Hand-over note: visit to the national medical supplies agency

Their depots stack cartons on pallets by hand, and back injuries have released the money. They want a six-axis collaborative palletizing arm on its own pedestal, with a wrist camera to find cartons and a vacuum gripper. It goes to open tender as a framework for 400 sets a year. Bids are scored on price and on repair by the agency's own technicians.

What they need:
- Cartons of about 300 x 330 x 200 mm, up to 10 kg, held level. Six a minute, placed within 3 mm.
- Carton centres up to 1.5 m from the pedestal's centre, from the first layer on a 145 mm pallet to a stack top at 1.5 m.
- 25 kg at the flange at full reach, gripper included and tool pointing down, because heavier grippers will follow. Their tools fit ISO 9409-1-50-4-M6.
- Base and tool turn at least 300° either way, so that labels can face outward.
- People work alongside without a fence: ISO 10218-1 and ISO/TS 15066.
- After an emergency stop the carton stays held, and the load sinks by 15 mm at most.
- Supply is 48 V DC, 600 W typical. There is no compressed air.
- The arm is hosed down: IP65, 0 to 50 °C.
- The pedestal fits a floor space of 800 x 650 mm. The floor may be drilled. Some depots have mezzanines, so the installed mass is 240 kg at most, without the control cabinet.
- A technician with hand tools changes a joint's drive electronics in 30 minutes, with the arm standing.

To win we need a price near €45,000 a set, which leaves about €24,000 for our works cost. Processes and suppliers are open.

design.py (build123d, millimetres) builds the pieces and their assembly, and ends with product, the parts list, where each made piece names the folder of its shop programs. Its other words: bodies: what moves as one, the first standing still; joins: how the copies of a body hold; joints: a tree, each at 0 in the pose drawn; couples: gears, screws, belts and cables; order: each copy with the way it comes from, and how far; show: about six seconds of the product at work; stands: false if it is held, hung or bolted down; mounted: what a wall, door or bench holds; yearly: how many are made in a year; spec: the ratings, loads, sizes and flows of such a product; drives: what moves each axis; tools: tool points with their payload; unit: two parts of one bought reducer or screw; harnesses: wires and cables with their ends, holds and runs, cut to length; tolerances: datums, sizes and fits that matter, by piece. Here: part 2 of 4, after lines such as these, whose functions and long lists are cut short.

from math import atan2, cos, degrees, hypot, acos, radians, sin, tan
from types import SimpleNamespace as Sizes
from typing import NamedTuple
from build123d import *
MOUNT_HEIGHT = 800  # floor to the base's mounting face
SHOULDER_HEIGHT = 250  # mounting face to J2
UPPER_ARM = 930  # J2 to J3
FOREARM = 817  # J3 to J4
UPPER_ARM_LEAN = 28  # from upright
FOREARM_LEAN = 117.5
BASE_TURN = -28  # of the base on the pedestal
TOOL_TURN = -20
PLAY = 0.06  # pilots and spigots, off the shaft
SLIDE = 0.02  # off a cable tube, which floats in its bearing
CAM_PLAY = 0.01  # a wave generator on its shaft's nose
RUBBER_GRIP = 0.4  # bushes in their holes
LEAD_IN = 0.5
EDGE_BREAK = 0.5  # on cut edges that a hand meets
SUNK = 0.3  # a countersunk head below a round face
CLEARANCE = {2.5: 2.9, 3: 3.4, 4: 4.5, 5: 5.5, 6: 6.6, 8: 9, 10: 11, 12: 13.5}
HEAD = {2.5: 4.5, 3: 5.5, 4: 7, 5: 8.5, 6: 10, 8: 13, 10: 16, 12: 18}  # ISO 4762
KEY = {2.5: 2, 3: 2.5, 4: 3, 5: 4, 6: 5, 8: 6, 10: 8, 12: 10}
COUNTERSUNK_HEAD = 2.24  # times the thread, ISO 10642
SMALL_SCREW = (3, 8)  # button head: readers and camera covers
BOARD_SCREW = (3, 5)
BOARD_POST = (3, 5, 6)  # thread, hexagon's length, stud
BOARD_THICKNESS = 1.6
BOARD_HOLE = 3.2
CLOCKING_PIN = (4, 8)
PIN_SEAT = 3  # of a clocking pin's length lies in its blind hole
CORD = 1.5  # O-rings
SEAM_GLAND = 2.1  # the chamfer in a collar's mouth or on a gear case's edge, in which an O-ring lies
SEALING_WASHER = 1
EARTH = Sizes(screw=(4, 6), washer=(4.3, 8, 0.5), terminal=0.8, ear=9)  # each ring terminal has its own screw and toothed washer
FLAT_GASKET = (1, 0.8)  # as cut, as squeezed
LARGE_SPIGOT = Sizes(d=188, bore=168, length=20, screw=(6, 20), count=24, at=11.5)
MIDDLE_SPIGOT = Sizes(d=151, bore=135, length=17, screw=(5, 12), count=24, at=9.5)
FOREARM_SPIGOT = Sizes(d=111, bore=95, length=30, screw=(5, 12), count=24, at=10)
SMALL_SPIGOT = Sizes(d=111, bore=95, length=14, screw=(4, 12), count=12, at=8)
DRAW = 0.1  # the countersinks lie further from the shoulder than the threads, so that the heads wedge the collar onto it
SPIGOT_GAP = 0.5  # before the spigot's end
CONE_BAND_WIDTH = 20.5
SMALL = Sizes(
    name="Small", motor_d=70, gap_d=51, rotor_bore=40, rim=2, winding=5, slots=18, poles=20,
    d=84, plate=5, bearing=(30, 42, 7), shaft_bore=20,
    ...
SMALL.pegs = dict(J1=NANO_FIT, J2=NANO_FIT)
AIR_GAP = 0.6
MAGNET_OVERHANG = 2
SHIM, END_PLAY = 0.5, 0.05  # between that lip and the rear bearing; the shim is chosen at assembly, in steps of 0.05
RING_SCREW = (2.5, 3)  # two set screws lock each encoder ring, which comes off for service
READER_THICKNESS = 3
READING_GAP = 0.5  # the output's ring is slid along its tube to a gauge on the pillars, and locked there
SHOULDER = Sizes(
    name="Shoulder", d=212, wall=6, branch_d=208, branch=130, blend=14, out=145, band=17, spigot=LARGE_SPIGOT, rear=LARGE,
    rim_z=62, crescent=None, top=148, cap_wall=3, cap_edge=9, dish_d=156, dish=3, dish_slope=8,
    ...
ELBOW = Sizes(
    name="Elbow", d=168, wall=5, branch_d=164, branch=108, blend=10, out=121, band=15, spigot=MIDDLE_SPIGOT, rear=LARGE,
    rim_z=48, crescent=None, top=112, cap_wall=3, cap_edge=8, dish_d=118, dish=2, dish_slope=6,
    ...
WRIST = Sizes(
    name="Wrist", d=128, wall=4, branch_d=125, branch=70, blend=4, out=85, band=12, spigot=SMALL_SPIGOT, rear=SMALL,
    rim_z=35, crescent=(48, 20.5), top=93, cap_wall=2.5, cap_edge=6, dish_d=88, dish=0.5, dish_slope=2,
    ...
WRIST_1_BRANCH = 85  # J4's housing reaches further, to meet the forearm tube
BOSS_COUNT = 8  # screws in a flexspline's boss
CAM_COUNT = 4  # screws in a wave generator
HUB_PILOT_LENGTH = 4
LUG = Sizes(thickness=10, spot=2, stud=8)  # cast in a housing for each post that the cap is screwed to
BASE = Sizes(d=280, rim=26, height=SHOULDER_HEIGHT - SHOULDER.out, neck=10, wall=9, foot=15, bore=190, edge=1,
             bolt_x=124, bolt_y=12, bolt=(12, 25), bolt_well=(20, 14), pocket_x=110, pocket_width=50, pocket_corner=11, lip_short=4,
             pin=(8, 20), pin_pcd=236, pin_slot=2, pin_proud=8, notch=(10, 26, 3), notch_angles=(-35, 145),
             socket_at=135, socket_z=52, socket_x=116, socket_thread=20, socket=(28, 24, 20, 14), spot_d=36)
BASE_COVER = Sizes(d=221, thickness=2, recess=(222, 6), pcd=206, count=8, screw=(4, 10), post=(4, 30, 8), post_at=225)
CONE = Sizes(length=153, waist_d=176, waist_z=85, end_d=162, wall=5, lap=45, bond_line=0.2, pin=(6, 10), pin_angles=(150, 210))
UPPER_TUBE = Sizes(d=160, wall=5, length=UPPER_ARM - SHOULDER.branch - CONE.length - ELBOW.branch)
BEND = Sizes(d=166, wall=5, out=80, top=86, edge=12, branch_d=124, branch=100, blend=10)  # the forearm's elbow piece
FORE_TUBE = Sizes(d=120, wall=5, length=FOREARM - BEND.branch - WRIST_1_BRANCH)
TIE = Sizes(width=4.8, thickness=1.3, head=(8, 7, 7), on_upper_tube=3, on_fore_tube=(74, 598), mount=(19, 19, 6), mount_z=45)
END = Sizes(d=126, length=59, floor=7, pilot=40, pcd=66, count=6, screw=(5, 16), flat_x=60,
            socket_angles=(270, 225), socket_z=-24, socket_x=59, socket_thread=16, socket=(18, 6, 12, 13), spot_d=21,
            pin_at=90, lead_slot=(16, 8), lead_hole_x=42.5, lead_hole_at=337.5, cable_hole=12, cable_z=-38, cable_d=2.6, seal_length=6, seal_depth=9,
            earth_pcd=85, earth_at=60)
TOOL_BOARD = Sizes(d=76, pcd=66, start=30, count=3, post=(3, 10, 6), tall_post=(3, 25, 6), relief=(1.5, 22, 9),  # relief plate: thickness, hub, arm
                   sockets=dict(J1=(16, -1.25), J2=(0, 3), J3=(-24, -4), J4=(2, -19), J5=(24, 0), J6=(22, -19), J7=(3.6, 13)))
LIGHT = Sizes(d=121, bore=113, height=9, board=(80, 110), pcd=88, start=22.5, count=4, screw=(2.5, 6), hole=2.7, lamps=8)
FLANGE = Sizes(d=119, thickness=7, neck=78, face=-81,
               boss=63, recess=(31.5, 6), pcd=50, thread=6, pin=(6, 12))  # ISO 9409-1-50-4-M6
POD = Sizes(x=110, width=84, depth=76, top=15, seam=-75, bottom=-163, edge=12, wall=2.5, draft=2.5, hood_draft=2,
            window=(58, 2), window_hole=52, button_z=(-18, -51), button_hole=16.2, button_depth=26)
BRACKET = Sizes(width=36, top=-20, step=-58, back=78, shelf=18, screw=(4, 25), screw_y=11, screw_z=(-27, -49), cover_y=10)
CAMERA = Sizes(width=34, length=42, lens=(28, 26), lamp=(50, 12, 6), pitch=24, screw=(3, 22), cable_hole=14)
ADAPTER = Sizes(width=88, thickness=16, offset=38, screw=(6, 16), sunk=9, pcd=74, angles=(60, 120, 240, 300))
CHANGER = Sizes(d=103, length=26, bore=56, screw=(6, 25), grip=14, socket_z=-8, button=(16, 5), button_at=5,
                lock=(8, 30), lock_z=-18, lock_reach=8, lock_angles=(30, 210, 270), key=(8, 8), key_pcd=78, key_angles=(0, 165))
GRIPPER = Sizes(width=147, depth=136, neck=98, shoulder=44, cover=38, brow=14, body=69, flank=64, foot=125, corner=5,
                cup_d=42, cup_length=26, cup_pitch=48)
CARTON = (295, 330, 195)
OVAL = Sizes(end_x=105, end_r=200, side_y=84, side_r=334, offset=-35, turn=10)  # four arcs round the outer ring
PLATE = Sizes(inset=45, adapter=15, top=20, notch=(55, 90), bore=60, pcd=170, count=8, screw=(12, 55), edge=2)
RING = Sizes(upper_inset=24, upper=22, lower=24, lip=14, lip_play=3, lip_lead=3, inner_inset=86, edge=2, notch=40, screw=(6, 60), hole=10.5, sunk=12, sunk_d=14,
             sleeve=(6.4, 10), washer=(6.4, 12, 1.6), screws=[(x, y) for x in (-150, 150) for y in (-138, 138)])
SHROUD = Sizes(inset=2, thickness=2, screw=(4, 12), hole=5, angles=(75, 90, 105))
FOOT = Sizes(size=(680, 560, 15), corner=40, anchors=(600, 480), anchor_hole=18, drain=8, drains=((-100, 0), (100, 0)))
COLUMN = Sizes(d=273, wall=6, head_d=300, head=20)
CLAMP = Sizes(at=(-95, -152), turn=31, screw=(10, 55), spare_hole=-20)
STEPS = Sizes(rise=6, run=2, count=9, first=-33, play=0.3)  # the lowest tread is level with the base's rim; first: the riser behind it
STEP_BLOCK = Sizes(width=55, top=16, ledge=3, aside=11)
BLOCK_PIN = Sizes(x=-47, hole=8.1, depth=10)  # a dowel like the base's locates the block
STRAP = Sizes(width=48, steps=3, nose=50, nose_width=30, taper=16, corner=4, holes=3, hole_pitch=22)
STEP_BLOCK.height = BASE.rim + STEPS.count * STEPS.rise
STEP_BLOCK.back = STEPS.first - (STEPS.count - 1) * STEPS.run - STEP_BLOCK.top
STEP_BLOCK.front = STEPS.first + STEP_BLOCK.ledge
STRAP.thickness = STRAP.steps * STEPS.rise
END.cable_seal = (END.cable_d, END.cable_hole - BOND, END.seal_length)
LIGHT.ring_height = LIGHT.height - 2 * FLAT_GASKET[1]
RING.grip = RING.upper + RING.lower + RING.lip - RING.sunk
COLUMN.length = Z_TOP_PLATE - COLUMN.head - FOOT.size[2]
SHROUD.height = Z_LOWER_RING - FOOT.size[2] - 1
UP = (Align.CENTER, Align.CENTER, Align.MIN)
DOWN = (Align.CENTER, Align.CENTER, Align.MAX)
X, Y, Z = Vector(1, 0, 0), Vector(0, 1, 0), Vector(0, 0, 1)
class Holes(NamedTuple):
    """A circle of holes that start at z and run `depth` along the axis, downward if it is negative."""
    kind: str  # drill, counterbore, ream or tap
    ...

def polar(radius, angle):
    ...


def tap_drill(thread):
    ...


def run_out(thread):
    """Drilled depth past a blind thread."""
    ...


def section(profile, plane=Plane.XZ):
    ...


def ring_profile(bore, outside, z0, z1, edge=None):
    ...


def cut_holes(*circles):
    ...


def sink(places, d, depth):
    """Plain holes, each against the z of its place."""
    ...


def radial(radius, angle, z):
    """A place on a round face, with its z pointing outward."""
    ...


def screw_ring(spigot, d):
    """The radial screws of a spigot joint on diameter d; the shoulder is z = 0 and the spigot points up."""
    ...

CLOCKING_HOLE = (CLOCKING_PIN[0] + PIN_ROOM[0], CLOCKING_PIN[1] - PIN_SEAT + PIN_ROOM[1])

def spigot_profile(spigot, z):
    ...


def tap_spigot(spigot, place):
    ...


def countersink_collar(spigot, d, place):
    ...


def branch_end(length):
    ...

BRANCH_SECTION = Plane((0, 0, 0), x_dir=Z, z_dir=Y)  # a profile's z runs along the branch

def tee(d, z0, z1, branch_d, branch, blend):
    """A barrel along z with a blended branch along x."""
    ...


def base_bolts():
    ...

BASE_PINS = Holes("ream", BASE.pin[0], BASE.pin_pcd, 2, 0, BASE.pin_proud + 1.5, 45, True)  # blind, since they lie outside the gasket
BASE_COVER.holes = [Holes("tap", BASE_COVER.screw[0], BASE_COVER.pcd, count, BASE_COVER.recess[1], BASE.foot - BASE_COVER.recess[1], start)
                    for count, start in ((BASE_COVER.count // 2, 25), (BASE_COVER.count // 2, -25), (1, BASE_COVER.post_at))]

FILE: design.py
def base_cover_outline(bore=0):
    with BuildSketch() as sketch:
        Circle(BASE_COVER.d / 2)
        if bore:
            Circle(bore / 2, mode=Mode.SUBTRACT)
        with Locations(*BASE_COVER.holes[0].points, *BASE_COVER.holes[1].points):
            Circle(CLEARANCE[BASE_COVER.screw[0]] / 2, mode=Mode.SUBTRACT)
    return sketch.sketch


def make_base_cover():
    with BuildPart() as cover:
        extrude(base_cover_outline(), BASE_COVER.thickness)
    return cover.part


def make_base_gasket():
    with BuildPart() as gasket:
        extrude(base_cover_outline(BASE.bore), FLAT_GASKET[0])
    return gasket.part


def cone_room(collar):
    """The hollow in the upper arm's cone, with the collar's bore."""
    depth, bore = LARGE_SPIGOT.length + SPIGOT_GAP, MIDDLE_SPIGOT.d - 2 * CONE.wall - 1
    return [(collar, 0), (collar, depth), (LARGE_SPIGOT.d - 6, depth), (CONE.waist_d - 2 * CONE.wall, CONE.waist_z),
            (CONE.end_d - 2 * CONE.wall + 1, CONE.length - 16), (bore, CONE.length - 4), (bore, CONE.length + CONE.lap)]


def cone_skin():
    with BuildPart() as skin:
        with BuildSketch(Plane.XZ):
            with BuildLine():
                flare = ThreePointArc((SHOULDER.band_seat / 2 + 1, CONE_BAND_WIDTH), (CONE.waist_d / 2, CONE.waist_z), (CONE.end_d / 2, CONE.length))
                Polyline(flare @ 1, (0, CONE.length), (0, CONE_BAND_WIDTH), flare @ 0)
            make_face()
        revolve(axis=Axis.Z)
    return skin.part


# Two dowels through the bonded lap set J3 parallel to J2
CONE_PINS = [radial(UPPER_TUBE.d / 2, a, CONE.lap / 2) for a in CONE.pin_angles]


def make_upper_arm_cone():
    lap, end = MIDDLE_SPIGOT.d - CONE.bond_line, CONE.length + CONE.lap
    with BuildPart() as cone:
        add(cone_skin())
        Cylinder(SHOULDER.band_seat / 2, CONE_BAND_WIDTH, align=UP)
        revolve(section([(0, CONE.length), (lap, CONE.length), (lap, end, 1), (0, end)]), Axis.Z)
        revolve(section([(0, 0), *cone_room(LARGE_SPIGOT.d), (0, end)]), Axis.Z, mode=Mode.SUBTRACT)
        chamfer(cone.edges().group_by(Axis.Z)[0].sort_by(SortBy.RADIUS)[0], SEAM_GLAND)
        chamfer(cone.edges().group_by(Axis.Z)[0].sort_by(SortBy.RADIUS)[-1], LEAD_IN)
        countersink_collar(LARGE_SPIGOT, SHOULDER.band_seat, Pos())
        sink([Pos(0, 0, CONE.length) * p for p in CONE_PINS], CONE.pin[0], CONE.pin[1] + 1)
    return cone.part


def tube_profile(tube, seat, first, second):
    """A link tube, bored for a spigot at each end."""
    bore = tube.d - 2 * tube.wall
    return [(seat, 0, SEAM_GLAND), (tube.d, 0), (tube.d, tube.length), (seat, tube.length, SEAM_GLAND), (seat, tube.length - second - 1),
            (bore, tube.length - second - 2), (bore, first + 2), (seat, first + 1)]


def far_end(tube):
    return Pos(0, 0, tube.length) * Rot(180, 0, 0)


UPPER_TUBE.profile = tube_profile(UPPER_TUBE, MIDDLE_SPIGOT.d, CONE.lap, MIDDLE_SPIGOT.length)
FORE_TUBE.profile = tube_profile(FORE_TUBE, SMALL_SPIGOT.d, FOREARM_SPIGOT.length, SMALL_SPIGOT.length)


def make_upper_arm_tube():
    with BuildPart() as tube:
        revolve(section(UPPER_TUBE.profile), Axis.Z)
        countersink_collar(MIDDLE_SPIGOT, UPPER_TUBE.d, far_end(UPPER_TUBE))
        sink(CONE_PINS, *CONE.pin)
    return tube.part


def make_forearm_tube():
    with BuildPart() as tube:
        revolve(section(FORE_TUBE.profile), Axis.Z)
        countersink_collar(FOREARM_SPIGOT, FORE_TUBE.d, Pos())
        countersink_collar(SMALL_SPIGOT, FORE_TUBE.d, far_end(FORE_TUBE))
    return tube.part


BEND_SPIGOT = Pos(0, 0, -BEND.out) * Rot(180, 0, 0)


def bend_skin():
    with BuildPart() as skin:
        add(tee(BEND.d, -BEND.out, BEND.top, BEND.branch_d, BEND.branch, BEND.blend))
        fillet(skin.edges().sort_by(Axis.Z)[-1], BEND.edge)
    return skin.part


def bend_room():
    wide, narrow = BEND.d - 2 * BEND.wall, BEND.branch_d - 2 * BEND.wall
    low, far = -BEND.out - MIDDLE_SPIGOT.length - 5, BEND.branch + FOREARM_SPIGOT.length + 5
    with BuildPart() as room:
        revolve(section([(0, low), (MIDDLE_SPIGOT.bore, low), (MIDDLE_SPIGOT.bore, 5 - BEND.out), (wide, 15 - BEND.out),
                         (wide, BEND.top - BEND.wall, 6), (0, BEND.top - BEND.wall)]), Axis.Z)
        revolve(section([(0, 0), (narrow, 0), (narrow, BEND.branch - 15), (FOREARM_SPIGOT.bore, BEND.branch - 5),
                         (FOREARM_SPIGOT.bore, far), (0, far)], BRANCH_SECTION), Axis.X)
    return room.part


def make_forearm_elbow():
    with BuildPart() as elbow:
        add(bend_skin())
        revolve(BEND_SPIGOT * section([(MIDDLE_SPIGOT.bore, 0), *spigot_profile(MIDDLE_SPIGOT, 0)]), Axis.Z)
        revolve(section([(FOREARM_SPIGOT.bore, BEND.branch), *spigot_profile(FOREARM_SPIGOT, BEND.branch)], BRANCH_SECTION), Axis.X)
        add(bend_room(), mode=Mode.SUBTRACT)
        tap_spigot(MIDDLE_SPIGOT, BEND_SPIGOT)
        sink([branch_end(BEND.branch) * p for p in screw_ring(FOREARM_SPIGOT, FOREARM_SPIGOT.d)], FOREARM_SPIGOT.screw[0], 9)
    return elbow.part


# ================================================================ end module and camera
END.z_floor = END.floor - END.length
END.profile = [(END.pilot, -END.length, LEAD_IN), (END.d, -END.length, 1.5), (END.d, 0, LEAD_IN), *spigot_profile(SMALL_SPIGOT, 0),
               (SMALL_SPIGOT.bore, END.z_floor), (END.pilot, END.z_floor)]
END.holes = [Holes("drill", CLEARANCE[END.screw[0]], END.pcd, END.count, -END.length, END.floor),
             Holes("drill", CLOCKING_HOLE[0], END.pcd, 1, -END.length, END.floor, END.pin_at),
             Holes("tap", TOOL_BOARD.post[0], TOOL_BOARD.pcd, TOOL_BOARD.count, -END.length, END.floor, TOOL_BOARD.start),
             Holes("tap", LIGHT.screw[0], LIGHT.pcd, LIGHT.count, -END.length, END.floor, LIGHT.start),
             Holes("tap", EARTH.screw[0], END.earth_pcd, 1, -END.length, END.floor, END.earth_at)]
TOOL_SOCKETS = [radial(END.socket_x, a, END.socket_z) for a in END.socket_angles]
BRACKET_SCREWS = [Pos(BRACKET.back, y, z) * Rot(0, 90, 0) for y in (-BRACKET.screw_y, BRACKET.screw_y) for z in BRACKET.screw_z]
BRACKET_NECK = BRACKET.back - END.flat_x
BRACKET_THREAD_DEPTH = 8.5
CAMERA_WAY = radial(BRACKET.back, 0, END.cable_z)


def light_lead_slot():
    with BuildSketch(Plane.XY.offset(-END.length)) as sketch:
        with Locations(polar(END.lead_hole_x, END.lead_hole_at)):
            SlotOverall(*END.lead_slot, rotation=END.lead_hole_at + 90)
    return sketch.sketch


def make_end_module():
    on_flat, thread = Pos(0, 0, -BRACKET_NECK), BRACKET.screw[0]
    with BuildPart() as module:
        revolve(section(END.profile), Axis.Z)
        split(bisect_by=Plane.YZ.offset(END.flat_x), keep=Keep.BOTTOM)
        cut_holes(*END.holes)
        extrude(light_lead_slot(), END.floor, mode=Mode.SUBTRACT)
        tap_spigot(SMALL_SPIGOT, Pos())
        sink([p * Pos(0, 0, 10) for p in TOOL_SOCKETS], END.spot_d, 10)
        sink(TOOL_SOCKETS, END.socket_thread, 15)
        sink([p * on_flat for p in BRACKET_SCREWS], thread, BRACKET_THREAD_DEPTH)
        sink([p * on_flat for p in BRACKET_SCREWS], tap_drill(thread), BRACKET_THREAD_DEPTH + run_out(thread))
        sink([CAMERA_WAY * on_flat], END.cable_hole, 15)
    return module.part


LIGHT.profile = ring_profile(LIGHT.bore, LIGHT.d, 0, LIGHT.ring_height, LEAD_IN)


def make_light_ring():
    with BuildPart() as ring:
        revolve(section(LIGHT.profile), Axis.Z)
    return ring.part


def light_gasket_outline():
    with BuildSketch() as sketch:
        Circle(FLANGE.d / 2)
        Circle(LIGHT.bore / 2, mode=Mode.SUBTRACT)
    return sketch.sketch


def make_light_ring_gasket():
    with BuildPart() as gasket:
        extrude(light_gasket_outline(), FLAT_GASKET[0])
    return gasket.part


FLANGE.z_top = -END.length - LIGHT.height
FLANGE.profile = [(0, FLANGE.face + FLANGE.recess[1]), (FLANGE.recess[0], FLANGE.face + FLANGE.recess[1]), (FLANGE.recess[0], FLANGE.face, LEAD_IN),
                  (FLANGE.boss, FLANGE.face, LEAD_IN), (FLANGE.boss, FLANGE.z_top - FLANGE.thickness), (FLANGE.d, FLANGE.z_top - FLANGE.thickness, 2.5),
                  (FLANGE.d, FLANGE.z_top), (LIGHT.bore - 0.4, FLANGE.z_top), (LIGHT.bore - 0.4, FLANGE.z_top + 2.5, LEAD_IN),
                  (FLANGE.neck, FLANGE.z_top + 2.5), (FLANGE.neck, -END.length, LEAD_IN), (END.pilot - PLAY, -END.length),
                  (END.pilot - PLAY, 3 - END.length, LEAD_IN), (0, 3 - END.length)]
FLANGE.holes = [Holes("tap", FLANGE.thread, FLANGE.pcd, 4, FLANGE.face, 11, 45, True),
                Holes("ream", FLANGE.pin[0], FLANGE.pcd, 1, FLANGE.face, 8, 0, True),
                Holes("tap", END.screw[0], END.pcd, END.count, -END.length, -11.5, 0, True),
                Holes("drill", CLOCKING_PIN[0], END.pcd, 1, -END.length, -PIN_SEAT, END.pin_at, True)]


def make_tool_flange():
    with BuildPart() as flange:
        revolve(section(FLANGE.profile), Axis.Z)
        cut_holes(*FLANGE.holes)
    return flange.part


def make_tool_board():
    with BuildPart() as board:
        Cylinder(TOOL_BOARD.d / 2, BOARD_THICKNESS, align=UP)
        with PolarLocations(TOOL_BOARD.pcd / 2, TOOL_BOARD.count, TOOL_BOARD.start):
            Hole(BOARD_HOLE / 2)
    return board.part


def relief_plate_outline():
    _, hub, arm = TOOL_BOARD.relief
    with BuildSketch() as sketch:
        Circle(hub / 2)
        with PolarLocations(TOOL_BOARD.pcd / 4, TOOL_BOARD.count, TOOL_BOARD.start):
            SlotCenterToCenter(TOOL_BOARD.pcd / 2, arm)
        with PolarLocations(TOOL_BOARD.pcd / 2, TOOL_BOARD.count, TOOL_BOARD.start):
            Circle(CLEARANCE[BOARD_SCREW[0]] / 2, mode=Mode.SUBTRACT)
        Circle(SMALL.board_hole / 2, mode=Mode.SUBTRACT)
    return sketch.sketch


def make_strain_relief_plate():
    """Its grommet keeps J6's twist off the tool board's plugs"""
    with BuildPart() as plate:
        extrude(relief_plate_outline(), TOOL_BOARD.relief[0])
    return plate.part


def make_light_board():
    with BuildPart() as board:
        Cylinder(LIGHT.board[1] / 2, BOARD_THICKNESS, align=UP)
        Hole(LIGHT.board[0] / 2)
        with PolarLocations(LIGHT.pcd / 2, LIGHT.count, -LIGHT.start):
            Hole(LIGHT.hole / 2)
    return board.part


SHELF_TOP, SHELF_BOTTOM = POD.seam + BRACKET.shelf / 2, POD.seam - BRACKET.shelf / 2
SHELF_HALF = POD.width / 2 - POD.wall - 0.3
CAMERA_SCREWS = [Pos(POD.x + side * CAMERA.pitch / 2, side * CAMERA.pitch / 2, SHELF_TOP) for side in (-1, 1)]


def pod_wall(angle, along, z):
    """A place on the outside of the pod's drafted wall."""
    lean = POD.draft if z > POD.seam else -POD.hood_draft
    half = (POD.depth if angle % 180 else POD.width) / 2
    return Pos(POD.x, 0, POD.seam) * Rot(0, 0, angle) * Pos(half, along, 0) * Rot(0, -lean, 0) * Pos(0, 0, z - POD.seam) * Rot(0, 90, 0)


COVER_SCREWS = [pod_wall(0, y, POD.seam + BRACKET.shelf / 4) for y in (-BRACKET.cover_y, BRACKET.cover_y)]
HOOD_SCREWS = [pod_wall(a, 0, POD.seam - BRACKET.shelf / 4) for a in (0, 180)]
BUTTONS = [pod_wall(270, 0, z) for z in POD.button_z]
COVER_THREAD_DEPTH = 10  # from the covers' outside


def bracket_outline():
    near, far = POD.x - SHELF_HALF, POD.x + SHELF_HALF
    with BuildSketch(Plane.XZ) as sketch:
        Polygon((END.flat_x, BRACKET.top), (END.flat_x, BRACKET.step), (near, BRACKET.step), (near, SHELF_BOTTOM), (far, SHELF_BOTTOM),
                (far, SHELF_TOP), (BRACKET.back, SHELF_TOP), (BRACKET.back, BRACKET.top), align=None)
        fillet([sketch.vertices().sort_by_distance(p)[0] for p in ((near, BRACKET.step), (BRACKET.back, SHELF_TOP))], 6.5)
    return sketch.sketch


def make_camera_bracket():
    thread = SMALL_SCREW[0]
    with BuildPart() as bracket:
        extrude(bracket_outline(), BRACKET.width / 2, both=True)
        sink(BRACKET_SCREWS, CLEARANCE[BRACKET.screw[0]], BRACKET_NECK)
        sink([CAMERA_WAY], END.cable_hole, BRACKET_NECK)
        sink([Pos(POD.x, 0, SHELF_TOP)], CAMERA.cable_hole, BRACKET.shelf)
        sink(CAMERA_SCREWS, CLEARANCE[CAMERA.screw[0]], BRACKET.shelf)
        sink(COVER_SCREWS + HOOD_SCREWS, thread, COVER_THREAD_DEPTH)
        sink(COVER_SCREWS + HOOD_SCREWS, tap_drill(thread), COVER_THREAD_DEPTH + run_out(thread))
    return bracket.part


def camera_cover_body(inset):
    r, lean, low = POD.width / 2 - inset, tan(radians(POD.draft)), POD.seam - 20
    half, z_round = POD.depth / 2 - inset, POD.top - POD.width / 2
    with BuildPart() as body:
        with BuildSketch(Plane.XZ):
            with BuildLine():
                foot, waist = r + (POD.seam - low) * lean, r - (z_round - POD.seam) * lean
                side = Line((POD.x + foot, low), (POD.x + waist, z_round))
                TangentArc(side @ 1, (POD.x - waist, z_round), tangent=side % 1)
                Polyline((POD.x - waist, z_round), (POD.x - foot, low), side @ 0)
            make_face()
        extrude(amount=POD.depth, both=True)
        for side in (-1, 1):
            split(bisect_by=Plane((0, side * half, POD.seam), z_dir=(0, side, lean)), keep=Keep.BOTTOM)
        fillet([e for e in body.edges() if abs(e.center().Y) > half / 2 and e.center().Z > low + 1], POD.edge - inset)
        split(bisect_by=Plane.XY.offset(POD.seam))
    return body.part


def camera_cover_slot():
    """Where the bracket's neck passes through the cover."""
    half = BRACKET.width / 2 + 0.3
    with BuildPart() as slot:
        with BuildSketch(Plane.YZ.offset(END.flat_x)):
            Polygon((-half - 3, POD.seam), (half + 3, POD.seam), (half, BRACKET.top + 0.3), (-half, BRACKET.top + 0.3), align=None)
        extrude(amount=BRACKET_NECK)
    return slot.part


def make_camera_cover():
    with BuildPart() as cover:
        add(camera_cover_body(0))
        add(camera_cover_body(POD.wall), mode=Mode.SUBTRACT)
        add(camera_cover_slot(), mode=Mode.SUBTRACT)
        sink(BUTTONS, POD.button_hole, 2 * POD.wall)
        sink(COVER_SCREWS, CLEARANCE[SMALL_SCREW[0]], 2 * POD.wall)
    return cover.part


def camera_hood_body(inset):
    with BuildPart() as body:
        with BuildSketch(Plane.XY.offset(POD.seam)):
            with Locations((POD.x, 0)):
                RectangleRounded(POD.width - 2 * inset, POD.depth - 2 * inset, POD.edge - inset)
        extrude(amount=POD.bottom + inset - POD.seam, taper=POD.hood_draft)
        fillet(body.edges().group_by(Axis.Z)[0], 4 - inset)
    return body.part


def make_camera_hood():
    with BuildPart() as hood:
        add(camera_hood_body(0))
        add(camera_hood_body(POD.wall), mode=Mode.SUBTRACT)
        sink([Pos(POD.x, 0, POD.bottom + POD.wall)], POD.window_hole, POD.wall)
        sink(HOOD_SCREWS, CLEARANCE[SMALL_SCREW[0]], 2 * POD.wall)
    return hood.part


CHANGER_SCREWS = [Pos(-ADAPTER.offset, 0, 0) * Pos(*polar(ADAPTER.pcd / 2, a)) for a in ADAPTER.angles]
ADAPTER.holes = [Holes("drill", CLEARANCE[FLANGE.thread], FLANGE.pcd, 4, -ADAPTER.thickness, ADAPTER.thickness, 45),
                 Holes("counterbore", HEAD[FLANGE.thread] + 1, FLANGE.pcd, 4, -ADAPTER.thickness, ADAPTER.sunk, 45, True),
                 Holes("ream", FLANGE.pin[0], FLANGE.pcd, 1, 0, -FLANGE.pin[1] / 2 - 1, 0, True),
                 Holes("ream", FLANGE.pin[0], 2 * ADAPTER.offset + FLANGE.pcd, 1, -ADAPTER.thickness, FLANGE.pin[1] / 2 + 1, 180, True)]
ADAPTER.pilot = 3


def adapter_outline():
    with BuildSketch() as sketch:
        with Locations((-ADAPTER.offset / 2, 0)):
            SlotCenterToCenter(ADAPTER.offset, ADAPTER.width)
    return sketch.sketch


def make_gripper_adapter():
    with BuildPart() as adapter:
        extrude(adapter_outline(), -ADAPTER.thickness)
        chamfer(adapter.faces().filter_by(Plane.XY).edges(), EDGE_BREAK)
        Cylinder((FLANGE.recess[0] - PLAY) / 2, ADAPTER.pilot, align=UP)
        chamfer(adapter.edges().sort_by(Axis.Z)[-1], LEAD_IN)
        cut_holes(*ADAPTER.holes)
        sink(CHANGER_SCREWS, CHANGER.screw[0], ADAPTER.thickness)
        with Locations((-ADAPTER.offset, 0, -ADAPTER.thickness)):  # centres the changer
            Cylinder(FLANGE.recess[0] / 2, ADAPTER.pilot + 1, align=UP, mode=Mode.SUBTRACT)
    return adapter.part


# ================================================================ pedestal
# Short straight lands part the oval's four arcs, as the rolls need them
OVAL.angle = degrees(atan2(OVAL.side_y, OVAL.end_x) + acos((OVAL.side_r - OVAL.end_r) / hypot(OVAL.end_x, OVAL.side_y)))
PEDESTAL = Rot(0, 0, OVAL.turn) * Pos(OVAL.offset, 0, 0)
ON_PEDESTAL = PEDESTAL.inverse()
COLUMN_SCREWS = [Pos(*polar(PLATE.pcd / 2, k * 360 / PLATE.count)) for k in range(PLATE.count)]
COLUMN_COUNTERSINK = round(COUNTERSUNK_HEAD * PLATE.screw[0] + 2 * SUNK, 2)
ON_CLAMP = Pos(*CLAMP.at) * Rot(0, 0, CLAMP.turn)
ON_BLOCK_PIN = ON_CLAMP * Pos(BLOCK_PIN.x, STEP_BLOCK.aside)


def oval_land(inset):
    """The ends of the straight land in the oval's first quarter."""
    return (Vector(OVAL.end_x, 0) + Vector(polar(OVAL.end_r - inset, OVAL.angle)),
            Vector(0, -OVAL.side_y) + Vector(polar(OVAL.side_r - inset, OVAL.angle)))


def oval(inset):
    a, b = oval_land(inset)
    with BuildSketch() as sketch:
        with BuildLine():
            for k in (1, -1):
                ThreePointArc((k * a.X, -k * a.Y), (k * (OVAL.end_x + OVAL.end_r - inset), 0), a * k)
                Line(a * k, b * k)
                ThreePointArc(b * k, (0, k * (OVAL.side_r - OVAL.side_y - inset)), (-k * b.X, k * b.Y))
                Line((-k * b.X, k * b.Y), (-k * a.X, k * a.Y))
        make_face()
    return sketch.sketch


def shroud_screws(z):
    """On the shroud's far side"""
    return [Pos(0, -OVAL.side_y, 0) * radial(OVAL.side_r - SHROUD.inset, a, z) for a in SHROUD.angles]


def notched_oval(inset, depth):
    """With a cable notch at each end."""
    end = OVAL.end_x + OVAL.end_r - inset
    with BuildSketch() as sketch:
        add(oval(inset))
        with Locations((end, 0), (-end, 0)):
            RectangleRounded(2 * depth, PLATE.notch[1], 15, mode=Mode.SUBTRACT)
        fillet([v for v in sketch.vertices() if abs(v.X) > end - 10], 10)
    return sketch.sketch


def plate_outline():
    with BuildSketch() as sketch:
        add(notched_oval(PLATE.inset, PLATE.notch[0]))
        with Locations((-OVAL.offset, 0)):
            Circle(PLATE.bore / 2, mode=Mode.SUBTRACT)
    return sketch.sketch


def make_top_plate():
    top = Pos(0, 0, PLATE.top)
    with BuildPart() as plate:
        extrude(plate_outline(), PLATE.top)
        chamfer(plate.faces().sort_by(Axis.Z)[-1].outer_wire().edges(), PLATE.edge)
        sink([top * ON_PEDESTAL * p for p in COLUMN_SCREWS], CLEARANCE[PLATE.screw[0]], PLATE.top)
        sink([top * Pos(*p) for p in RING.screws], RING.screw[0], PLATE.top)
    return plate.part


def adapter_plate_holes():
    """(kind, diameter, places) on the plate's top."""
    base = ON_PEDESTAL * Rot(0, 0, BASE_TURN)
    return [("tap", BASE.bolt[0], [base * p * Pos(0, 0, -BASE.rim) for p in base_bolts()]),
            ("tap", CLAMP.screw[0], [ON_PEDESTAL * ON_CLAMP * Pos(x, 0) for x in (0, CLAMP.spare_hole)]),
            ("ream", BASE.pin[0], [*[base * Pos(*p) for p in BASE_PINS.points], ON_PEDESTAL * ON_BLOCK_PIN])]


def make_adapter_plate():
    with BuildPart() as plate:
        extrude(plate_outline(), -PLATE.adapter)
        chamfer(plate.faces().filter_by(Plane.XY).edges(), EDGE_BREAK)
        for _, d, places in adapter_plate_holes():
            sink(places, d, PLATE.adapter)
        with Locations(*[ON_PEDESTAL * p for p in COLUMN_SCREWS]):
            CounterSinkHole(CLEARANCE[PLATE.screw[0]] / 2, COLUMN_COUNTERSINK / 2, PLATE.adapter, 90)
    return plate.part


def make_upper_ring():
    with BuildPart() as ring:
        extrude(notched_oval(RING.upper_inset, RING.notch), RING.upper)
        chamfer(ring.edges().group_by(Axis.Z)[-1], RING.edge)
        extrude(oval(RING.inner_inset), RING.upper, mode=Mode.SUBTRACT)
        with Locations(*RING.screws):
            Hole(RING.hole / 2)
    return ring.part


def shroud_lip():
    """It touches the shroud only at the screws; elsewhere it leaves room for the rolled sheet's scatter and the plastic's growth"""
    return Pos(0, RING.lip_play) * oval(SHROUD.inset + SHROUD.thickness + RING.lip_play)


def make_lower_ring():
    with BuildPart() as ring:
        extrude(oval(0), RING.lower)
        chamfer(ring.edges().group_by(Axis.Z)[-1], RING.edge)
        extrude(shroud_lip(), -RING.lip)
        chamfer(ring.edges().group_by(Axis.Z)[0], RING.lip_lead)
        extrude(oval(RING.inner_inset), RING.lower, both=True, mode=Mode.SUBTRACT)
        with Locations(*RING.screws):
            Hole(RING.hole / 2)
        sink([Pos(*p, -RING.lip) * Rot(180, 0, 0) for p in RING.screws], RING.sunk_d, RING.sunk)
        sink(shroud_screws(-RING.lip / 2), SHROUD.screw[0], SHROUD.screw[1] + 2)
        sink(shroud_screws(-RING.lip / 2), tap_drill(SHROUD.screw[0]), SHROUD.screw[1] + 2 + run_out(SHROUD.screw[0]))
    return ring.part


def make_shroud():
    with BuildPart() as shroud:
        extrude(oval(SHROUD.inset), -SHROUD.height)
        extrude(oval(SHROUD.inset + SHROUD.thickness), -SHROUD.height, mode=Mode.SUBTRACT)
        sink(shroud_screws(1 - RING.lip / 2), SHROUD.hole, 2 * SHROUD.thickness)
    return shroud.part


def foot_outline():
    with BuildSketch() as flat:
        RectangleRounded(*FOOT.size[:2], FOOT.corner)
        with GridLocations(*FOOT.anchors, 2, 2):
            Circle(FOOT.anchor_hole / 2, mode=Mode.SUBTRACT)
    return flat.sketch


def make_pedestal_foot():
    """Two holes drain the column"""
    with BuildPart() as foot:
        extrude(foot_outline(), FOOT.size[2])
        chamfer(foot.faces().sort_by(Axis.Z)[-1].edges(), EDGE_BREAK)
        with Locations(*FOOT.drains):
            Hole(FOOT.drain / 2)
    return foot.part


def make_pedestal_column():
    with BuildPart() as column:
        Cylinder(COLUMN.d / 2, COLUMN.length, align=UP)
        Hole(COLUMN.d / 2 - COLUMN.wall)
    return column.part


def make_pedestal_head():
    with BuildPart() as head:
        Cylinder(COLUMN.head_d / 2, COLUMN.head, align=DOWN)
        Hole(PLATE.bore / 2)
        sink(COLUMN_SCREWS, PLATE.screw[0], COLUMN.head)
    return head.part


def risers(count, play=0):
    """The foot of each riser, from the lowest up, as (x, height over the base's rim)."""
    return [(STEPS.first + play - k * STEPS.run, k * STEPS.rise + play * (k > 0)) for k in range(count)]


def make_step_block():
    b = STEP_BLOCK
    with BuildPart() as block:
        with Locations((b.back, 0, -BASE.rim)):
            Box(b.front - b.back, b.width, b.height, align=(Align.MIN, Align.CENTER, Align.MIN))
        with Locations(*[(x, 0, z) for x, z in risers(STEPS.count)]):
            Box(b.width, b.width, b.height, align=(Align.MIN, Align.CENTER, Align.MIN), mode=Mode.SUBTRACT)
        sink([Pos(BLOCK_PIN.x, 0, -BASE.rim) * FLIP], BLOCK_PIN.hole, BLOCK_PIN.depth)
    return block.part


STRAP.heel = risers(STRAP.steps, STEPS.play)  # it bears on the lowest tread alone
STRAP.notches = [(x, z) for (x, _), (_, z) in zip(STRAP.heel, STRAP.heel[1:])]


def strap_outline():
    tail, half = STRAP.heel[-1][0], STRAP.width / 2
    side = [(tail, -half), (STRAP.nose - STRAP.taper, -half), (STRAP.nose, -STRAP.nose_width / 2)]
    with BuildSketch() as sketch:
        Polygon(*side, *[(x, -y) for x, y in reversed(side)], align=None)
        fillet([v for v in sketch.vertices() if v.X > 0], STRAP.corner)
    return sketch.sketch


STRAP_HOLES = [Pos(0, 0, STRAP.thickness) * p for p in GridLocations(STRAP.hole_pitch, 0, STRAP.holes, 1)]


def make_clamp_strap():
    """Its nose presses the base's rim onto the adapter plate, and its stepped heel lies on the step block."""
    with BuildPart() as strap:
        extrude(strap_outline(), STRAP.thickness)
        sink(STRAP_HOLES, CLEARANCE[CLAMP.screw[0]], STRAP.thickness)
        with Locations(*[(x, 0, z) for x, z in STRAP.notches]):
            Box(STRAP.width, STRAP.width, STRAP.thickness, align=(Align.MAX, Align.CENTER, Align.MAX), mode=Mode.SUBTRACT)
    return strap.part


# ================================================================ bought parts
def turned(profile):
    with BuildPart() as part:
        revolve(section(profile), Axis.Z)
    return part.part


def socket_screw(profile, key, depth):
    with BuildPart() as screw:
        revolve(section(profile), Axis.Z)
        with BuildSketch(Plane.XY.offset(profile[-1][1])):
            RegularPolygon(key / 2, 6, major_radius=False)
        extrude(amount=-depth, mode=Mode.SUBTRACT)
    return screw.part


def make_cap_screw(m, length):
    return socket_screw([(0, -length), (m, -length), (m, 0), (HEAD[m], 0), (HEAD[m], m), (0, m)], KEY[m], m / 2)


def make_button_screw(m, length):
    return socket_screw([(0, -length), (m, -length), (m, 0), (1.9 * m, 0), (1.7 * m, 0.25 * m), (m, 0.55 * m), (0, 0.55 * m)], 0.65 * m, m / 3)


def make_countersunk_screw(m, length):
    head = COUNTERSUNK_HEAD * m
    return socket_screw([(0, -length), (m, -length), (m, (m - head) / 2), (head, 0), (0, 0)], 0.65 * m, m / 3)


def make_set_screw(m, length):
    return socket_screw([(0, -length), (m, -length, m / 8), (m, 0), (0, 0)], m / 2, m / 2)


def make_pin(d, length):
    return turned([(0, 0), (d, 0, 0.4), (d, length, 0.4), (0, length)])


def make_spring_pin(d, length):
    with BuildPart() as pin:
        revolve(section([(0.6 * d, 0), (d, 0, 0.4), (d, length, 0.4), (0.6 * d, length)]), Axis.Z)
        with Locations((d / 2, 0)):
            Box(d, d / 8, length, align=UP, mode=Mode.SUBTRACT)
    return pin.part


def sealing_washer(m):
    return m + 0.1, m + 3, SEALING_WASHER


def make_sleeve(bore, outside, length):
    return turned(ring_profile(bore, outside, 0, length))


def make_pillar(m, length, stud, flats=None):
    with BuildPart() as pillar:
        with BuildSketch():
            RegularPolygon((flats or HEAD[m]) / 2, 6, major_radius=False, rotation=30)
        extrude(amount=length)
        Cylinder(m / 2, stud, align=DOWN)
        sink([Pos(0, 0, length)], m, pillar_thread(m, length))
    return pillar.part


def pillar_thread(m, length):
    return min(2 * m, length - 1)


def cap_posts(s):
    return [(s.cap_screw[0], length, LUG.stud) for length in s.posts]


def o_ring_bores(s):
    """Of the rings on the gear case and in the seam."""
    return s.mouth - 2 * CORD, s.spigot.d


def make_o_ring(bore):
    with BuildPart() as ring:
        Torus((bore + CORD) / 2, CORD / 2)
    return ring.part


def make_outer_ring(bore, outside, width):
    """Of a ball or crossed roller bearing."""
    pitch, race = (bore + outside) / 2, (outside - bore) / 8
    return turned([(pitch + 1, 0), (outside, 0, 0.5), (outside, width, 0.5), (pitch + 1, width), (pitch + 1, width / 2 + race - 0.5),
                   (pitch + 2 * race, width / 2), (pitch + 1, width / 2 - race + 0.5)])


def make_inner_ring(bore, outside, width):
    """With its row of balls or rollers as one band"""
    pitch, race = (bore + outside) / 2, (outside - bore) / 8 - 0.05
    return turned([(bore, 0, 0.5), (pitch - 1, 0), (pitch - 1, width / 2 - race - 0.5), (pitch + 2 * race, width / 2),
                   (pitch - 1, width / 2 + race + 0.5), (pitch - 1, width), (bore, width, 0.5)])


def make_lip_seal(bore, outside, width):
    mid = (bore + outside) / 2
    return turned([(bore + 2, 0), (outside, 0, 0.5), (outside, width), (outside - 2, width), (outside - 2, 1.2), (mid, 1.2),
                   (bore + 3, 0.9 * width), (bore, 0.8 * width), (bore, 0.65 * width)])


def shim(r):
    return r.bearing[1] - 5, r.bearing[1] - 0.2, SHIM


def make_circular_spline(s):
    with BuildPart() as ring:
        revolve(section(ring_profile(s.pitch_d + 0.1, s.spline[0], s.z_spline, s.z_support, 0.6)), Axis.Z)
        cut_holes(Holes("drill", CLEARANCE[s.spline_screw[0]], s.spline_pcd, s.spline_count, s.z_spline, s.spline[1], 15))
    return ring.part


def make_flexspline(s):
    (bore, boss, thick), d, wall, z = s.boss, s.pitch_d - 0.5, round(s.pitch_d / 80, 1), s.z_cup
    with BuildPart() as cup:
        revolve(section([(bore, z, 0.5), (boss, z), (boss, z + 1), (d, z + 1, 3), (d, s.z_support), (d - 2 * wall, s.z_support),
                         (d - 2 * wall, z + 1 + wall, 2.5), (boss, z + 1 + wall), (boss, z + thick), (bore, z + thick)]), Axis.Z)
        cut_holes(Holes("drill", CLEARANCE[s.boss_screw[0]], s.boss_pcd, BOSS_COUNT, z, thick, 22.5))
    return cup.part


def make_wave_generator(s):
    """A hollow cam in its thin ball bearing; the few tenths of its ellipse are left out"""
    d, z0, z1 = s.pitch_d - 0.8 - 2 * round(s.pitch_d / 80, 1), s.z_spline + 0.3, s.z_support - 0.3
    bore, nose, z_balls = s.rear.shaft_bore, s.nose_seal[0] + CAM_PLAY, z0 + s.spline[1] / 4
    with BuildPart() as cam:
        revolve(section([(bore, z0), (0.8 * d, z0), (0.8 * d, z_balls), (0.93 * d, z_balls), (0.93 * d, z0), (d, z0, 0.5), (d, z1),
                         (nose, z1), (nose, s.z_nose), (bore, s.z_nose)]), Axis.Z)
        cut_holes(Holes("drill", CLEARANCE[s.cam_screw[0]], s.cam_pcd, CAM_COUNT, z0, s.z_nose - z0))
    return cam.part


def make_stator(s):
    r = s.rear
    coil_in, coil_out = r.gap_d + 2.6, r.motor_d - 2 * r.rim
    with BuildPart() as stator:
        revolve(section(ring_profile(coil_in, coil_out, -r.winding, s.stack + r.winding)), Axis.Z)
        with PolarLocations(r.motor_d / 2, r.slots, r.motor_at + 180 / r.slots):  # between the coils
            Box(r.motor_d - r.gap_d, 1, 4 * s.stack, mode=Mode.SUBTRACT)
        revolve(section(ring_profile(r.gap_d, r.motor_d, 0, s.stack, 0.5)), Axis.Z)
    return stator.part


def make_rotor(s):
    r, length = s.rear, s.stack + 2 * MAGNET_OVERHANG
    with BuildPart() as rotor:
        revolve(section([(r.rotor_bore, 0, 0.5), (r.gap_d - 2 * AIR_GAP, 0), (r.gap_d - 2 * AIR_GAP, length), (r.rotor_bore, length, 0.5)]), Axis.Z)
        with PolarLocations(r.gap_d / 2, r.poles):  # between the magnets
            Box(5, 0.6, length, align=UP, mode=Mode.SUBTRACT)
    return rotor.part


def brake_grip(r):
    return r.brake_screw[1] - r.plate

def make_brake_body(r):
    bore, room = r.brake_seat + 9, r.brake_pcd - 7
    with BuildPart() as body:
        revolve(section([(bore, 0), (r.brake_d, 0), (r.brake_d, r.brake_length, 0.5), (bore, r.brake_length), (bore, 4.7),
                         (room, 4.7), (room, 1.8), (bore, 1.8)]), Axis.Z)
        cut_holes(Holes("drill", CLEARANCE[r.brake_screw[0]], r.brake_pcd, 3, 0, r.brake_length, 15),
                  Holes("counterbore", HEAD[r.brake_screw[0]] + 0.5, r.brake_pcd, 3, brake_grip(r), r.brake_length, 15))
    return body.part


def make_brake_disc(r):
    hub, d, length = r.brake_seat + 7, r.brake_pcd - 9, r.z_ring - r.plate
    with BuildPart() as disc:
        revolve(section([(0, 0), (r.bearing[0] + 3, 0), (hub, 2), (d, 2), (d, 4.5), (hub, 4.5), (hub, length), (0, length)]), Axis.Z)
        with BuildSketch():
            Circle(r.brake_seat / 2)
            Rectangle(r.brake_flats + PLAY, r.brake_seat, mode=Mode.INTERSECT)
        extrude(amount=length, mode=Mode.SUBTRACT)
        Cylinder(r.brake_seat / 2 + 0.45, 0.5, align=UP, mode=Mode.SUBTRACT)
    return disc.part


def ring_screws(r):
    """The tips of the set screws in the motor's encoder ring, and in the output's."""
    seats = (r.ring_seat - PLAY / 2, (r.z_brake_end + 0.7 + r.z_shaft_end) / 2), (r.tube_bearing[0] - SLIDE, r.z_carrier - 2.2)
    return [[radial(d / 2, a, z) for a in (45, 135)] for d, z in seats]


def ring_walls(r):
    return (r.ring_d - r.ring_seat) / 2, RING_SCREW[1]


def make_motor_encoder_ring(r):
    z_disc, track = r.z_brake_end + 0.7, r.ring_d - 10
    with BuildPart() as ring:
        revolve(section([(r.ring_seat, r.z_ring, 0.5), (r.brake_seat + 6, r.z_ring), (r.brake_seat + 6, z_disc), (r.ring_d, z_disc),
                         (r.ring_d, r.z_track), (track, r.z_track), (track, r.z_shaft_end), (r.ring_seat, r.z_shaft_end)]), Axis.Z)
        sink([p * Pos(0, 0, ring_walls(r)[0] + 1) for p in ring_screws(r)[0]], RING_SCREW[0], ring_walls(r)[0] + 2)
    return ring.part


def output_ring_hub(r):
    return r.tube_bearing[0] + 2 * ring_walls(r)[1]


def make_output_encoder_ring(r):
    bore, hub, z_hub = r.tube_bearing[0], output_ring_hub(r), r.z_carrier - READING_GAP
    with BuildPart() as ring:
        revolve(section([(bore, r.z_tube_ring, 0.3), (r.ring_d - 13, r.z_tube_ring), (r.ring_d - 13, r.z_track), (hub, r.z_track), (hub, z_hub),
                         (bore, z_hub)]), Axis.Z)
        sink([p * Pos(0, 0, ring_walls(r)[1] + 1) for p in ring_screws(r)[1]], RING_SCREW[0], ring_walls(r)[1] + 2)
    return ring.part


def reader_reach(r):
    return r.reader_pcd / 2 + 8


def make_encoder_reader(r):
    """One ring board reads both tracks; its lead leaves along x."""
    with BuildPart() as reader:
        with BuildSketch():
            Circle(r.reader_pcd / 2 + 4)
            Rectangle(reader_reach(r), 12, align=(Align.MIN, Align.CENTER))
            Circle(output_ring_hub(r) / 2 + 1, mode=Mode.SUBTRACT)
            with PolarLocations(r.reader_pcd / 2, 2, 90):
                Circle(CLEARANCE[SMALL_SCREW[0]] / 2, mode=Mode.SUBTRACT)
        extrude(amount=READER_THICKNESS)
    return reader.part


def make_guard_ring(r):
    """A rubber bush in the output hub's mouth, which keeps the wires off its edge; they turn freely in it, and their plugs pass."""
    d, bore = r.guard_seat + RUBBER_GRIP, r.board_hole
    return turned([(bore, -1.5, 1), (d + 4, -1.5, 0.5), (d + 4, 0), (d, 0), (d, HUB_PILOT_LENGTH), (bore, HUB_PILOT_LENGTH, 0.7)])


def make_grommet(r, bundle):
    """A split grommet that grips the bus; with it out, the plugs pass and the board comes off."""
    d, t = r.board_hole, BOARD_THICKNESS
    return turned([(bundle, -1.2, LEAD_IN), (d + 2, -1.2), (d + 2, 0), (d, 0), (d, t), (d + 2, t), (d + 2, t + 1.2), (bundle, t + 1.2)])


def make_gap_pad(r):
    """Leads the power stage's heat into the carrier; drawn as squeezed."""
    x, y, length, width = r.gap_pad
    with BuildPart() as pad:
        with Locations((x, y)):
            Box(length, width, BOARD_POST[1], align=UP)
    return pad.part


def make_socket(thread, flange, height, mouth, tail):
    """A round panel socket: flange on z = 0, thread below it."""
    with BuildPart() as socket:
        revolve(section([(0, -tail), (thread, -tail), (thread, 0), (flange, 0), (flange, 2.5), (mouth + 3, 2.5), (mouth + 3, height, 0.5),
                         (mouth, height), (mouth, 1), (mouth - 3, 1), (mouth - 3, height - 1), (0, height - 1)]), Axis.Z)
        cut_holes(Holes("drill", mouth / 12, mouth / 2.2, 8, height - 1, -3))
    return socket.part


def make_button():
    return turned([(0, -POD.button_depth), (14, -POD.button_depth), (14, -15), (16, -15), (16, 0), (18, 0), (18, 2, 0.8),
                   (12.6, 2), (12.6, 1), (12, 1), (12, 2.3, 0.4), (0, 2.3)])


def make_button_nut():
    with BuildPart() as nut:
        with BuildSketch():
            RegularPolygon(9.5, 6, major_radius=False)
            Circle(8, mode=Mode.SUBTRACT)
        extrude(amount=-3)
    return nut.part


def make_camera():
    with BuildPart() as camera:
        with BuildSketch():
            RectangleRounded(CAMERA.width, CAMERA.width, 3)
        extrude(amount=-CAMERA.length)
        with Locations((0, 0, -CAMERA.length)):
            Cylinder(CAMERA.lens[0] / 2, CAMERA.lens[1], align=DOWN)
        sink([Pos(-POD.x, 0, -SHELF_TOP) * p for p in CAMERA_SCREWS], CAMERA.screw[0], 8)
    return camera.part


def make_camera_light():
    """The camera's own ring of white lamps, round its lens; it reaches past the lens, which keeps the window's glare out"""
    (d, length, past), z_lens = CAMERA.lamp, -CAMERA.length - CAMERA.lens[1]
    return turned(ring_profile(CAMERA.lens[0], d, z_lens - past, z_lens - past + length, LEAD_IN))


def make_camera_window():
    return turned(ring_profile(0, POD.window[0], 0, POD.window[1]))


CHANGER_LOCKS = [radial(CHANGER.bore / 2 - CHANGER.lock_reach + CHANGER.lock[1], a, CHANGER.lock_z) for a in CHANGER.lock_angles]
CHANGER_KEYS = [polar(CHANGER.key_pcd / 2, a) for a in CHANGER.key_angles]  # two pins drive the gripper, and fit one way only
CHANGER_LEAD = Pos(-CHANGER.d / 2 - 6, 0, CHANGER.socket_z)


def make_tool_changer():
    pilot = FLANGE.recess[0] - PLAY
    with BuildPart() as changer:
        revolve(section([(0, -8), (CHANGER.bore, -8), (CHANGER.bore, -CHANGER.length, 1), (CHANGER.d, -CHANGER.length, 1), (CHANGER.d, 0, 2),
                         (pilot, 0), (pilot, ADAPTER.pilot, LEAD_IN), (0, ADAPTER.pilot)]), Axis.Z)
        with Locations(radial(CHANGER.d / 2, CHANGER.button_at, -CHANGER.length / 2)):
            Cylinder(CHANGER.button[0] / 2, 2 * CHANGER.button[1])
        with BuildSketch(), Locations((-FLANGE.pcd / 2, 0)):  # the pilot centres it, and the dowel only clocks it
            SlotCenterToCenter(1, FLANGE.pin[0] + PLAY / 3)
        extrude(amount=-FLANGE.pin[1] / 2 - 0.5, mode=Mode.SUBTRACT)
        sink([Pos(*p, -CHANGER.length) * Rot(180, 0, 0) for p in CHANGER_KEYS], CHANGER.key[0] + PLAY, CHANGER.key[1] + 1)
        with Locations(CHANGER_LEAD * Rot(0, 90, 0)):
            Cylinder(5, 10, align=UP)
        screws = [Pos(ADAPTER.offset, 0, 0) * p for p in CHANGER_SCREWS]
        sink(screws, CLEARANCE[CHANGER.screw[0]], CHANGER.length)
        sink([p * Pos(0, 0, -CHANGER.grip) for p in screws], HEAD[CHANGER.screw[0]] + 1, CHANGER.length)
        sink([p * Pos(0, 0, 10) for p in CHANGER_LOCKS], CHANGER.lock[0], CHANGER.lock[1] + 10)
    return changer.part


def make_gripper_cover():
    """Round shoulders to both sides; its front and back lean in toward the changer."""
    d, half, seam = CHANGER.bore - 0.1, GRIPPER.depth / 2, -GRIPPER.cover
    with BuildPart() as cover:
        with BuildSketch(Plane.XZ):
            with BuildLine():
                shoulder = RadiusArc((GRIPPER.neck / 2, 0), (GRIPPER.width / 2, seam), GRIPPER.shoulder)
                Line((0, 0), shoulder @ 0)
                Line(shoulder @ 1, (0, seam))
                mirror(about=Plane.YZ)
            make_face()
        extrude(amount=half, both=True)
        for side in (-1, 1):
            split(bisect_by=Plane((0, side * half, seam), z_dir=(0, side * GRIPPER.cover, GRIPPER.brow)), keep=Keep.BOTTOM)
        fillet([e for e in cover.edges() if abs(e.center().Y) > half / 2 and e.center().Z > seam + 1], GRIPPER.corner)
        revolve(section([(0, 0), (d, 0), (d, 17, 1), (0, 17)]), Axis.Z)  # it hangs on the changer's three lock screws
        sink([Pos(0, 0, CHANGER.length - 0.1) * p for p in CHANGER_LOCKS], CHANGER.lock[0] + 0.2, CHANGER.lock[1])
        with Locations(*CHANGER_KEYS):
            add(make_pin(*CHANGER.key))
    return cover.part


CUPS = [Pos(x, y, -GRIPPER.body) for x in (-GRIPPER.cup_pitch / 2, GRIPPER.cup_pitch / 2) for y in (-GRIPPER.cup_pitch / 2, GRIPPER.cup_pitch / 2)]
CUP_THREAD = (9.73, 0.907, 7.5)  # G1/8: diameter, pitch, length


def make_gripper_body():
    """Flat in front and behind; each flank sweeps in to the foot in two arcs."""
    wide, narrow = GRIPPER.width / 2, GRIPPER.foot / 2
    with BuildPart() as body:
        with BuildSketch(Plane.XZ):
            with BuildLine():
                belly = TangentArc((wide, 0), ((wide + narrow) / 2, -GRIPPER.flank / 2), tangent=(0, -1))
                waist = TangentArc(belly @ 1, (narrow, -GRIPPER.flank), tangent=belly % 1)
                Polyline(waist @ 1, (narrow, -GRIPPER.body), (0, -GRIPPER.body))
                Line((0, 0), belly @ 0)
                mirror(about=Plane.YZ)
            make_face()
        extrude(amount=GRIPPER.depth / 2, both=True)
        fillet([e for e in body.edges() if abs(e.center().Y) > 1 and abs(e.center().X) > narrow - 1], GRIPPER.corner)
        sink([p * Rot(180, 0, 0) for p in CUPS], CUP_THREAD[0], CUP_THREAD[2] + 3)
    return body.part


def make_suction_cup():
    d, h = GRIPPER.cup_d, GRIPPER.cup_length
    return turned([(4, CUP_THREAD[2]), (4, -8), (d - 10, -12), (20, -17), (d - 4, -h), (d, -h), (d, 1.5 - h), (28, -17), (d - 3, -13), (d - 3, -10),
                   (20, -5), (20, 0), (CUP_THREAD[0], 0), (CUP_THREAD[0], CUP_THREAD[2])])


def make_carton():
    with BuildPart() as carton:
        Box(*CARTON, align=DOWN)
    return carton.part


def make_tie_mount():
    """A saddle for a cable tie, bonded into the upper arm's tube; the tube's axis is z."""
    (width, length, height), wall = TIE.mount, UPPER_TUBE.d / 2 - UPPER_TUBE.wall
    with BuildPart() as mount:
        with Locations((wall, 0)):
            Box(height, width, length)
            Box(2 * height, width / 2, length / 2)
        with Locations((wall - 0.625 * height, 0)):
            Box(height / 4, width, TIE.width, mode=Mode.SUBTRACT)
        Cylinder(wall, length, rotation=(0, 0, 180), mode=Mode.INTERSECT)
    return mount.part


def make_tube_tie(d):
    """Closed round a link tube, without the lead that it holds in the cell"""
    with BuildPart() as tie:
        revolve(section(ring_profile(d, d + 2 * TIE.thickness, -TIE.width / 2, TIE.width / 2)), Axis.Z)
        with Locations((0, d / 2 + TIE.head[1] / 2 + 0.3, 0)):
            Box(*TIE.head)
    return tie.part


# ================================================================ where everything stands
def frame(origin, z, x):
    return Plane(origin, x_dir=x, z_dir=z).location


def point(place, x=0, y=0, z=0):
    return [round(v, 3) for v in (place * Pos(x, y, z)).position]


def way(place, x=0, y=0, z=1):
    return [round(v, 6) for v in ((place * Pos(x, y, z)).position - place.position).normalized()]


ALONG_UPPER = Vector(sin(radians(UPPER_ARM_LEAN)), 0, cos(radians(UPPER_ARM_LEAN)))
ALONG_FORE = Vector(sin(radians(FOREARM_LEAN)), 0, cos(radians(FOREARM_LEAN)))
P1 = Z * (MOUNT_HEIGHT + SHOULDER_HEIGHT)
P2 = P1 - Y * (SHOULDER.branch + SHOULDER.out)
P3 = P2 + ALONG_UPPER * UPPER_ARM
P_BEND = P3 + Y * (ELBOW.out + BEND.out)
P4 = P_BEND + ALONG_FORE * FOREARM
P5 = P4 - Y * (WRIST.out + WRIST.branch)
P6 = P5 + X * (WRIST.out + WRIST.branch)


def joint(name, size, at, cap, branch, clock, bodies, angle, limit, speed, housing=None, reach=None):
    """cap, branch: the module's z and x; clock: where its output's pin points; bodies: the housing's, then the output's."""
    return Sizes(name=name, size=size, frame=frame(at, cap, branch), out=frame(at, cap, clock), bodies=bodies, angle=angle, limit=limit,
                 speed=speed, housing=housing or f"{size.name} housing", spigot=frame(at, cap, branch) * branch_end(reach or size.branch))


J1, J2, J3, J4, J5, J6 = JOINTS = [
    joint("J1", SHOULDER, P1, Z, -Y, Vector(polar(1, BASE_TURN)), ("shoulder", "base"), -BASE_TURN, 360, 100),
    joint("J2", SHOULDER, P2, -Y, ALONG_UPPER, Z, ("upper arm", "shoulder"), -UPPER_ARM_LEAN, 360, 100),
    joint("J3", ELBOW, P3, -Y, -ALONG_UPPER, ALONG_FORE, ("upper arm", "forearm"), UPPER_ARM_LEAN - FOREARM_LEAN, 166, 130),
    joint("J4", WRIST, P4, Y, -ALONG_FORE, -X, ("forearm", "wrist 1"), 90 - FOREARM_LEAN, 360, 195, "Long wrist housing", WRIST_1_BRANCH),
    joint("J5", WRIST, P5, -X, Y, Z, ("wrist 1", "wrist 2"), -90, 360, 210),
    joint("J6", WRIST, P6, Z, -X, Vector(polar(1, TOOL_TURN)), ("wrist 2", "tool"), TOOL_TURN, 360, 225)]
LINKS = ["base", "shoulder", "upper arm", "forearm", "wrist 1", "wrist 2", "tool"]

FLIP = Rot(180, 0, 0)
IN_GLAND = Pos(0, 0, 0.375 * CORD)
AT_BASE = Pos(0, 0, MOUNT_HEIGHT) * Rot(0, 0, BASE_TURN)
AT_CLAMP = Pos(0, 0, MOUNT_HEIGHT + BASE.rim) * ON_CLAMP
AT_UPPER_TUBE = J2.spigot * Pos(0, 0, CONE.length)
AT_BEND = frame(P_BEND, Y, ALONG_FORE)
AT_FORE_TUBE = AT_BEND * branch_end(BEND.branch)
AT_END = J6.out * Pos(0, 0, -WRIST.out)
AT_ADAPTER = AT_END * Pos(0, 0, FLANGE.face)
AT_CHANGER = AT_ADAPTER * Pos(-ADAPTER.offset, 0, -ADAPTER.thickness)
AT_GRIPPER = AT_CHANGER * Pos(0, 0, -CHANGER.length - GRIPPER.cover)
AT_TOOL_BOARD = AT_END * Pos(0, 0, END.z_floor + TOOL_BOARD.post[1])
AT_RELIEF = AT_TOOL_BOARD * Pos(0, 0, BOARD_THICKNESS + TOOL_BOARD.tall_post[1])
AT_BASE_COVER = AT_BASE * Pos(0, 0, BASE_COVER.recess[1] - FLAT_GASKET[1] - BASE_COVER.thickness)

POSTS = ("short post", "long post")
PLACES, BODIES = {}, {link: [] for link in LINKS}


def stand(piece, body, *places):
    """Notes copies of a piece on a body, and gives their names."""
    before = PLACES.setdefault(piece, [])
    names = [f"{piece}-{len(before) + k + 1}" for k in range(len(places))]
    before += places
    BODIES.setdefault(body, []).extend(names)
    return names


def lift(z):
    return Pos(0, 0, z)


def circle(place, pcd, count, z, start=0, turn=Pos()):
    return [place * Rot(0, 0, start + k * 360 / count) * Pos(pcd / 2, 0, z) * turn for k in range(count)]


def seam_screws(place, spigot, d):
    return [place * p * lift(DRAW - SUNK) for p in screw_ring(spigot, d)]


def stand_earth(body, seat):
    """The screw and washer on a ring terminal, whose wire leaves along the seat's y."""
    washer = seat * lift(EARTH.terminal)
    return Sizes(seat=seat, washer=stand("Earth washer", body, washer), screw=stand("Earth screw", body, washer * lift(EARTH.washer[2])))
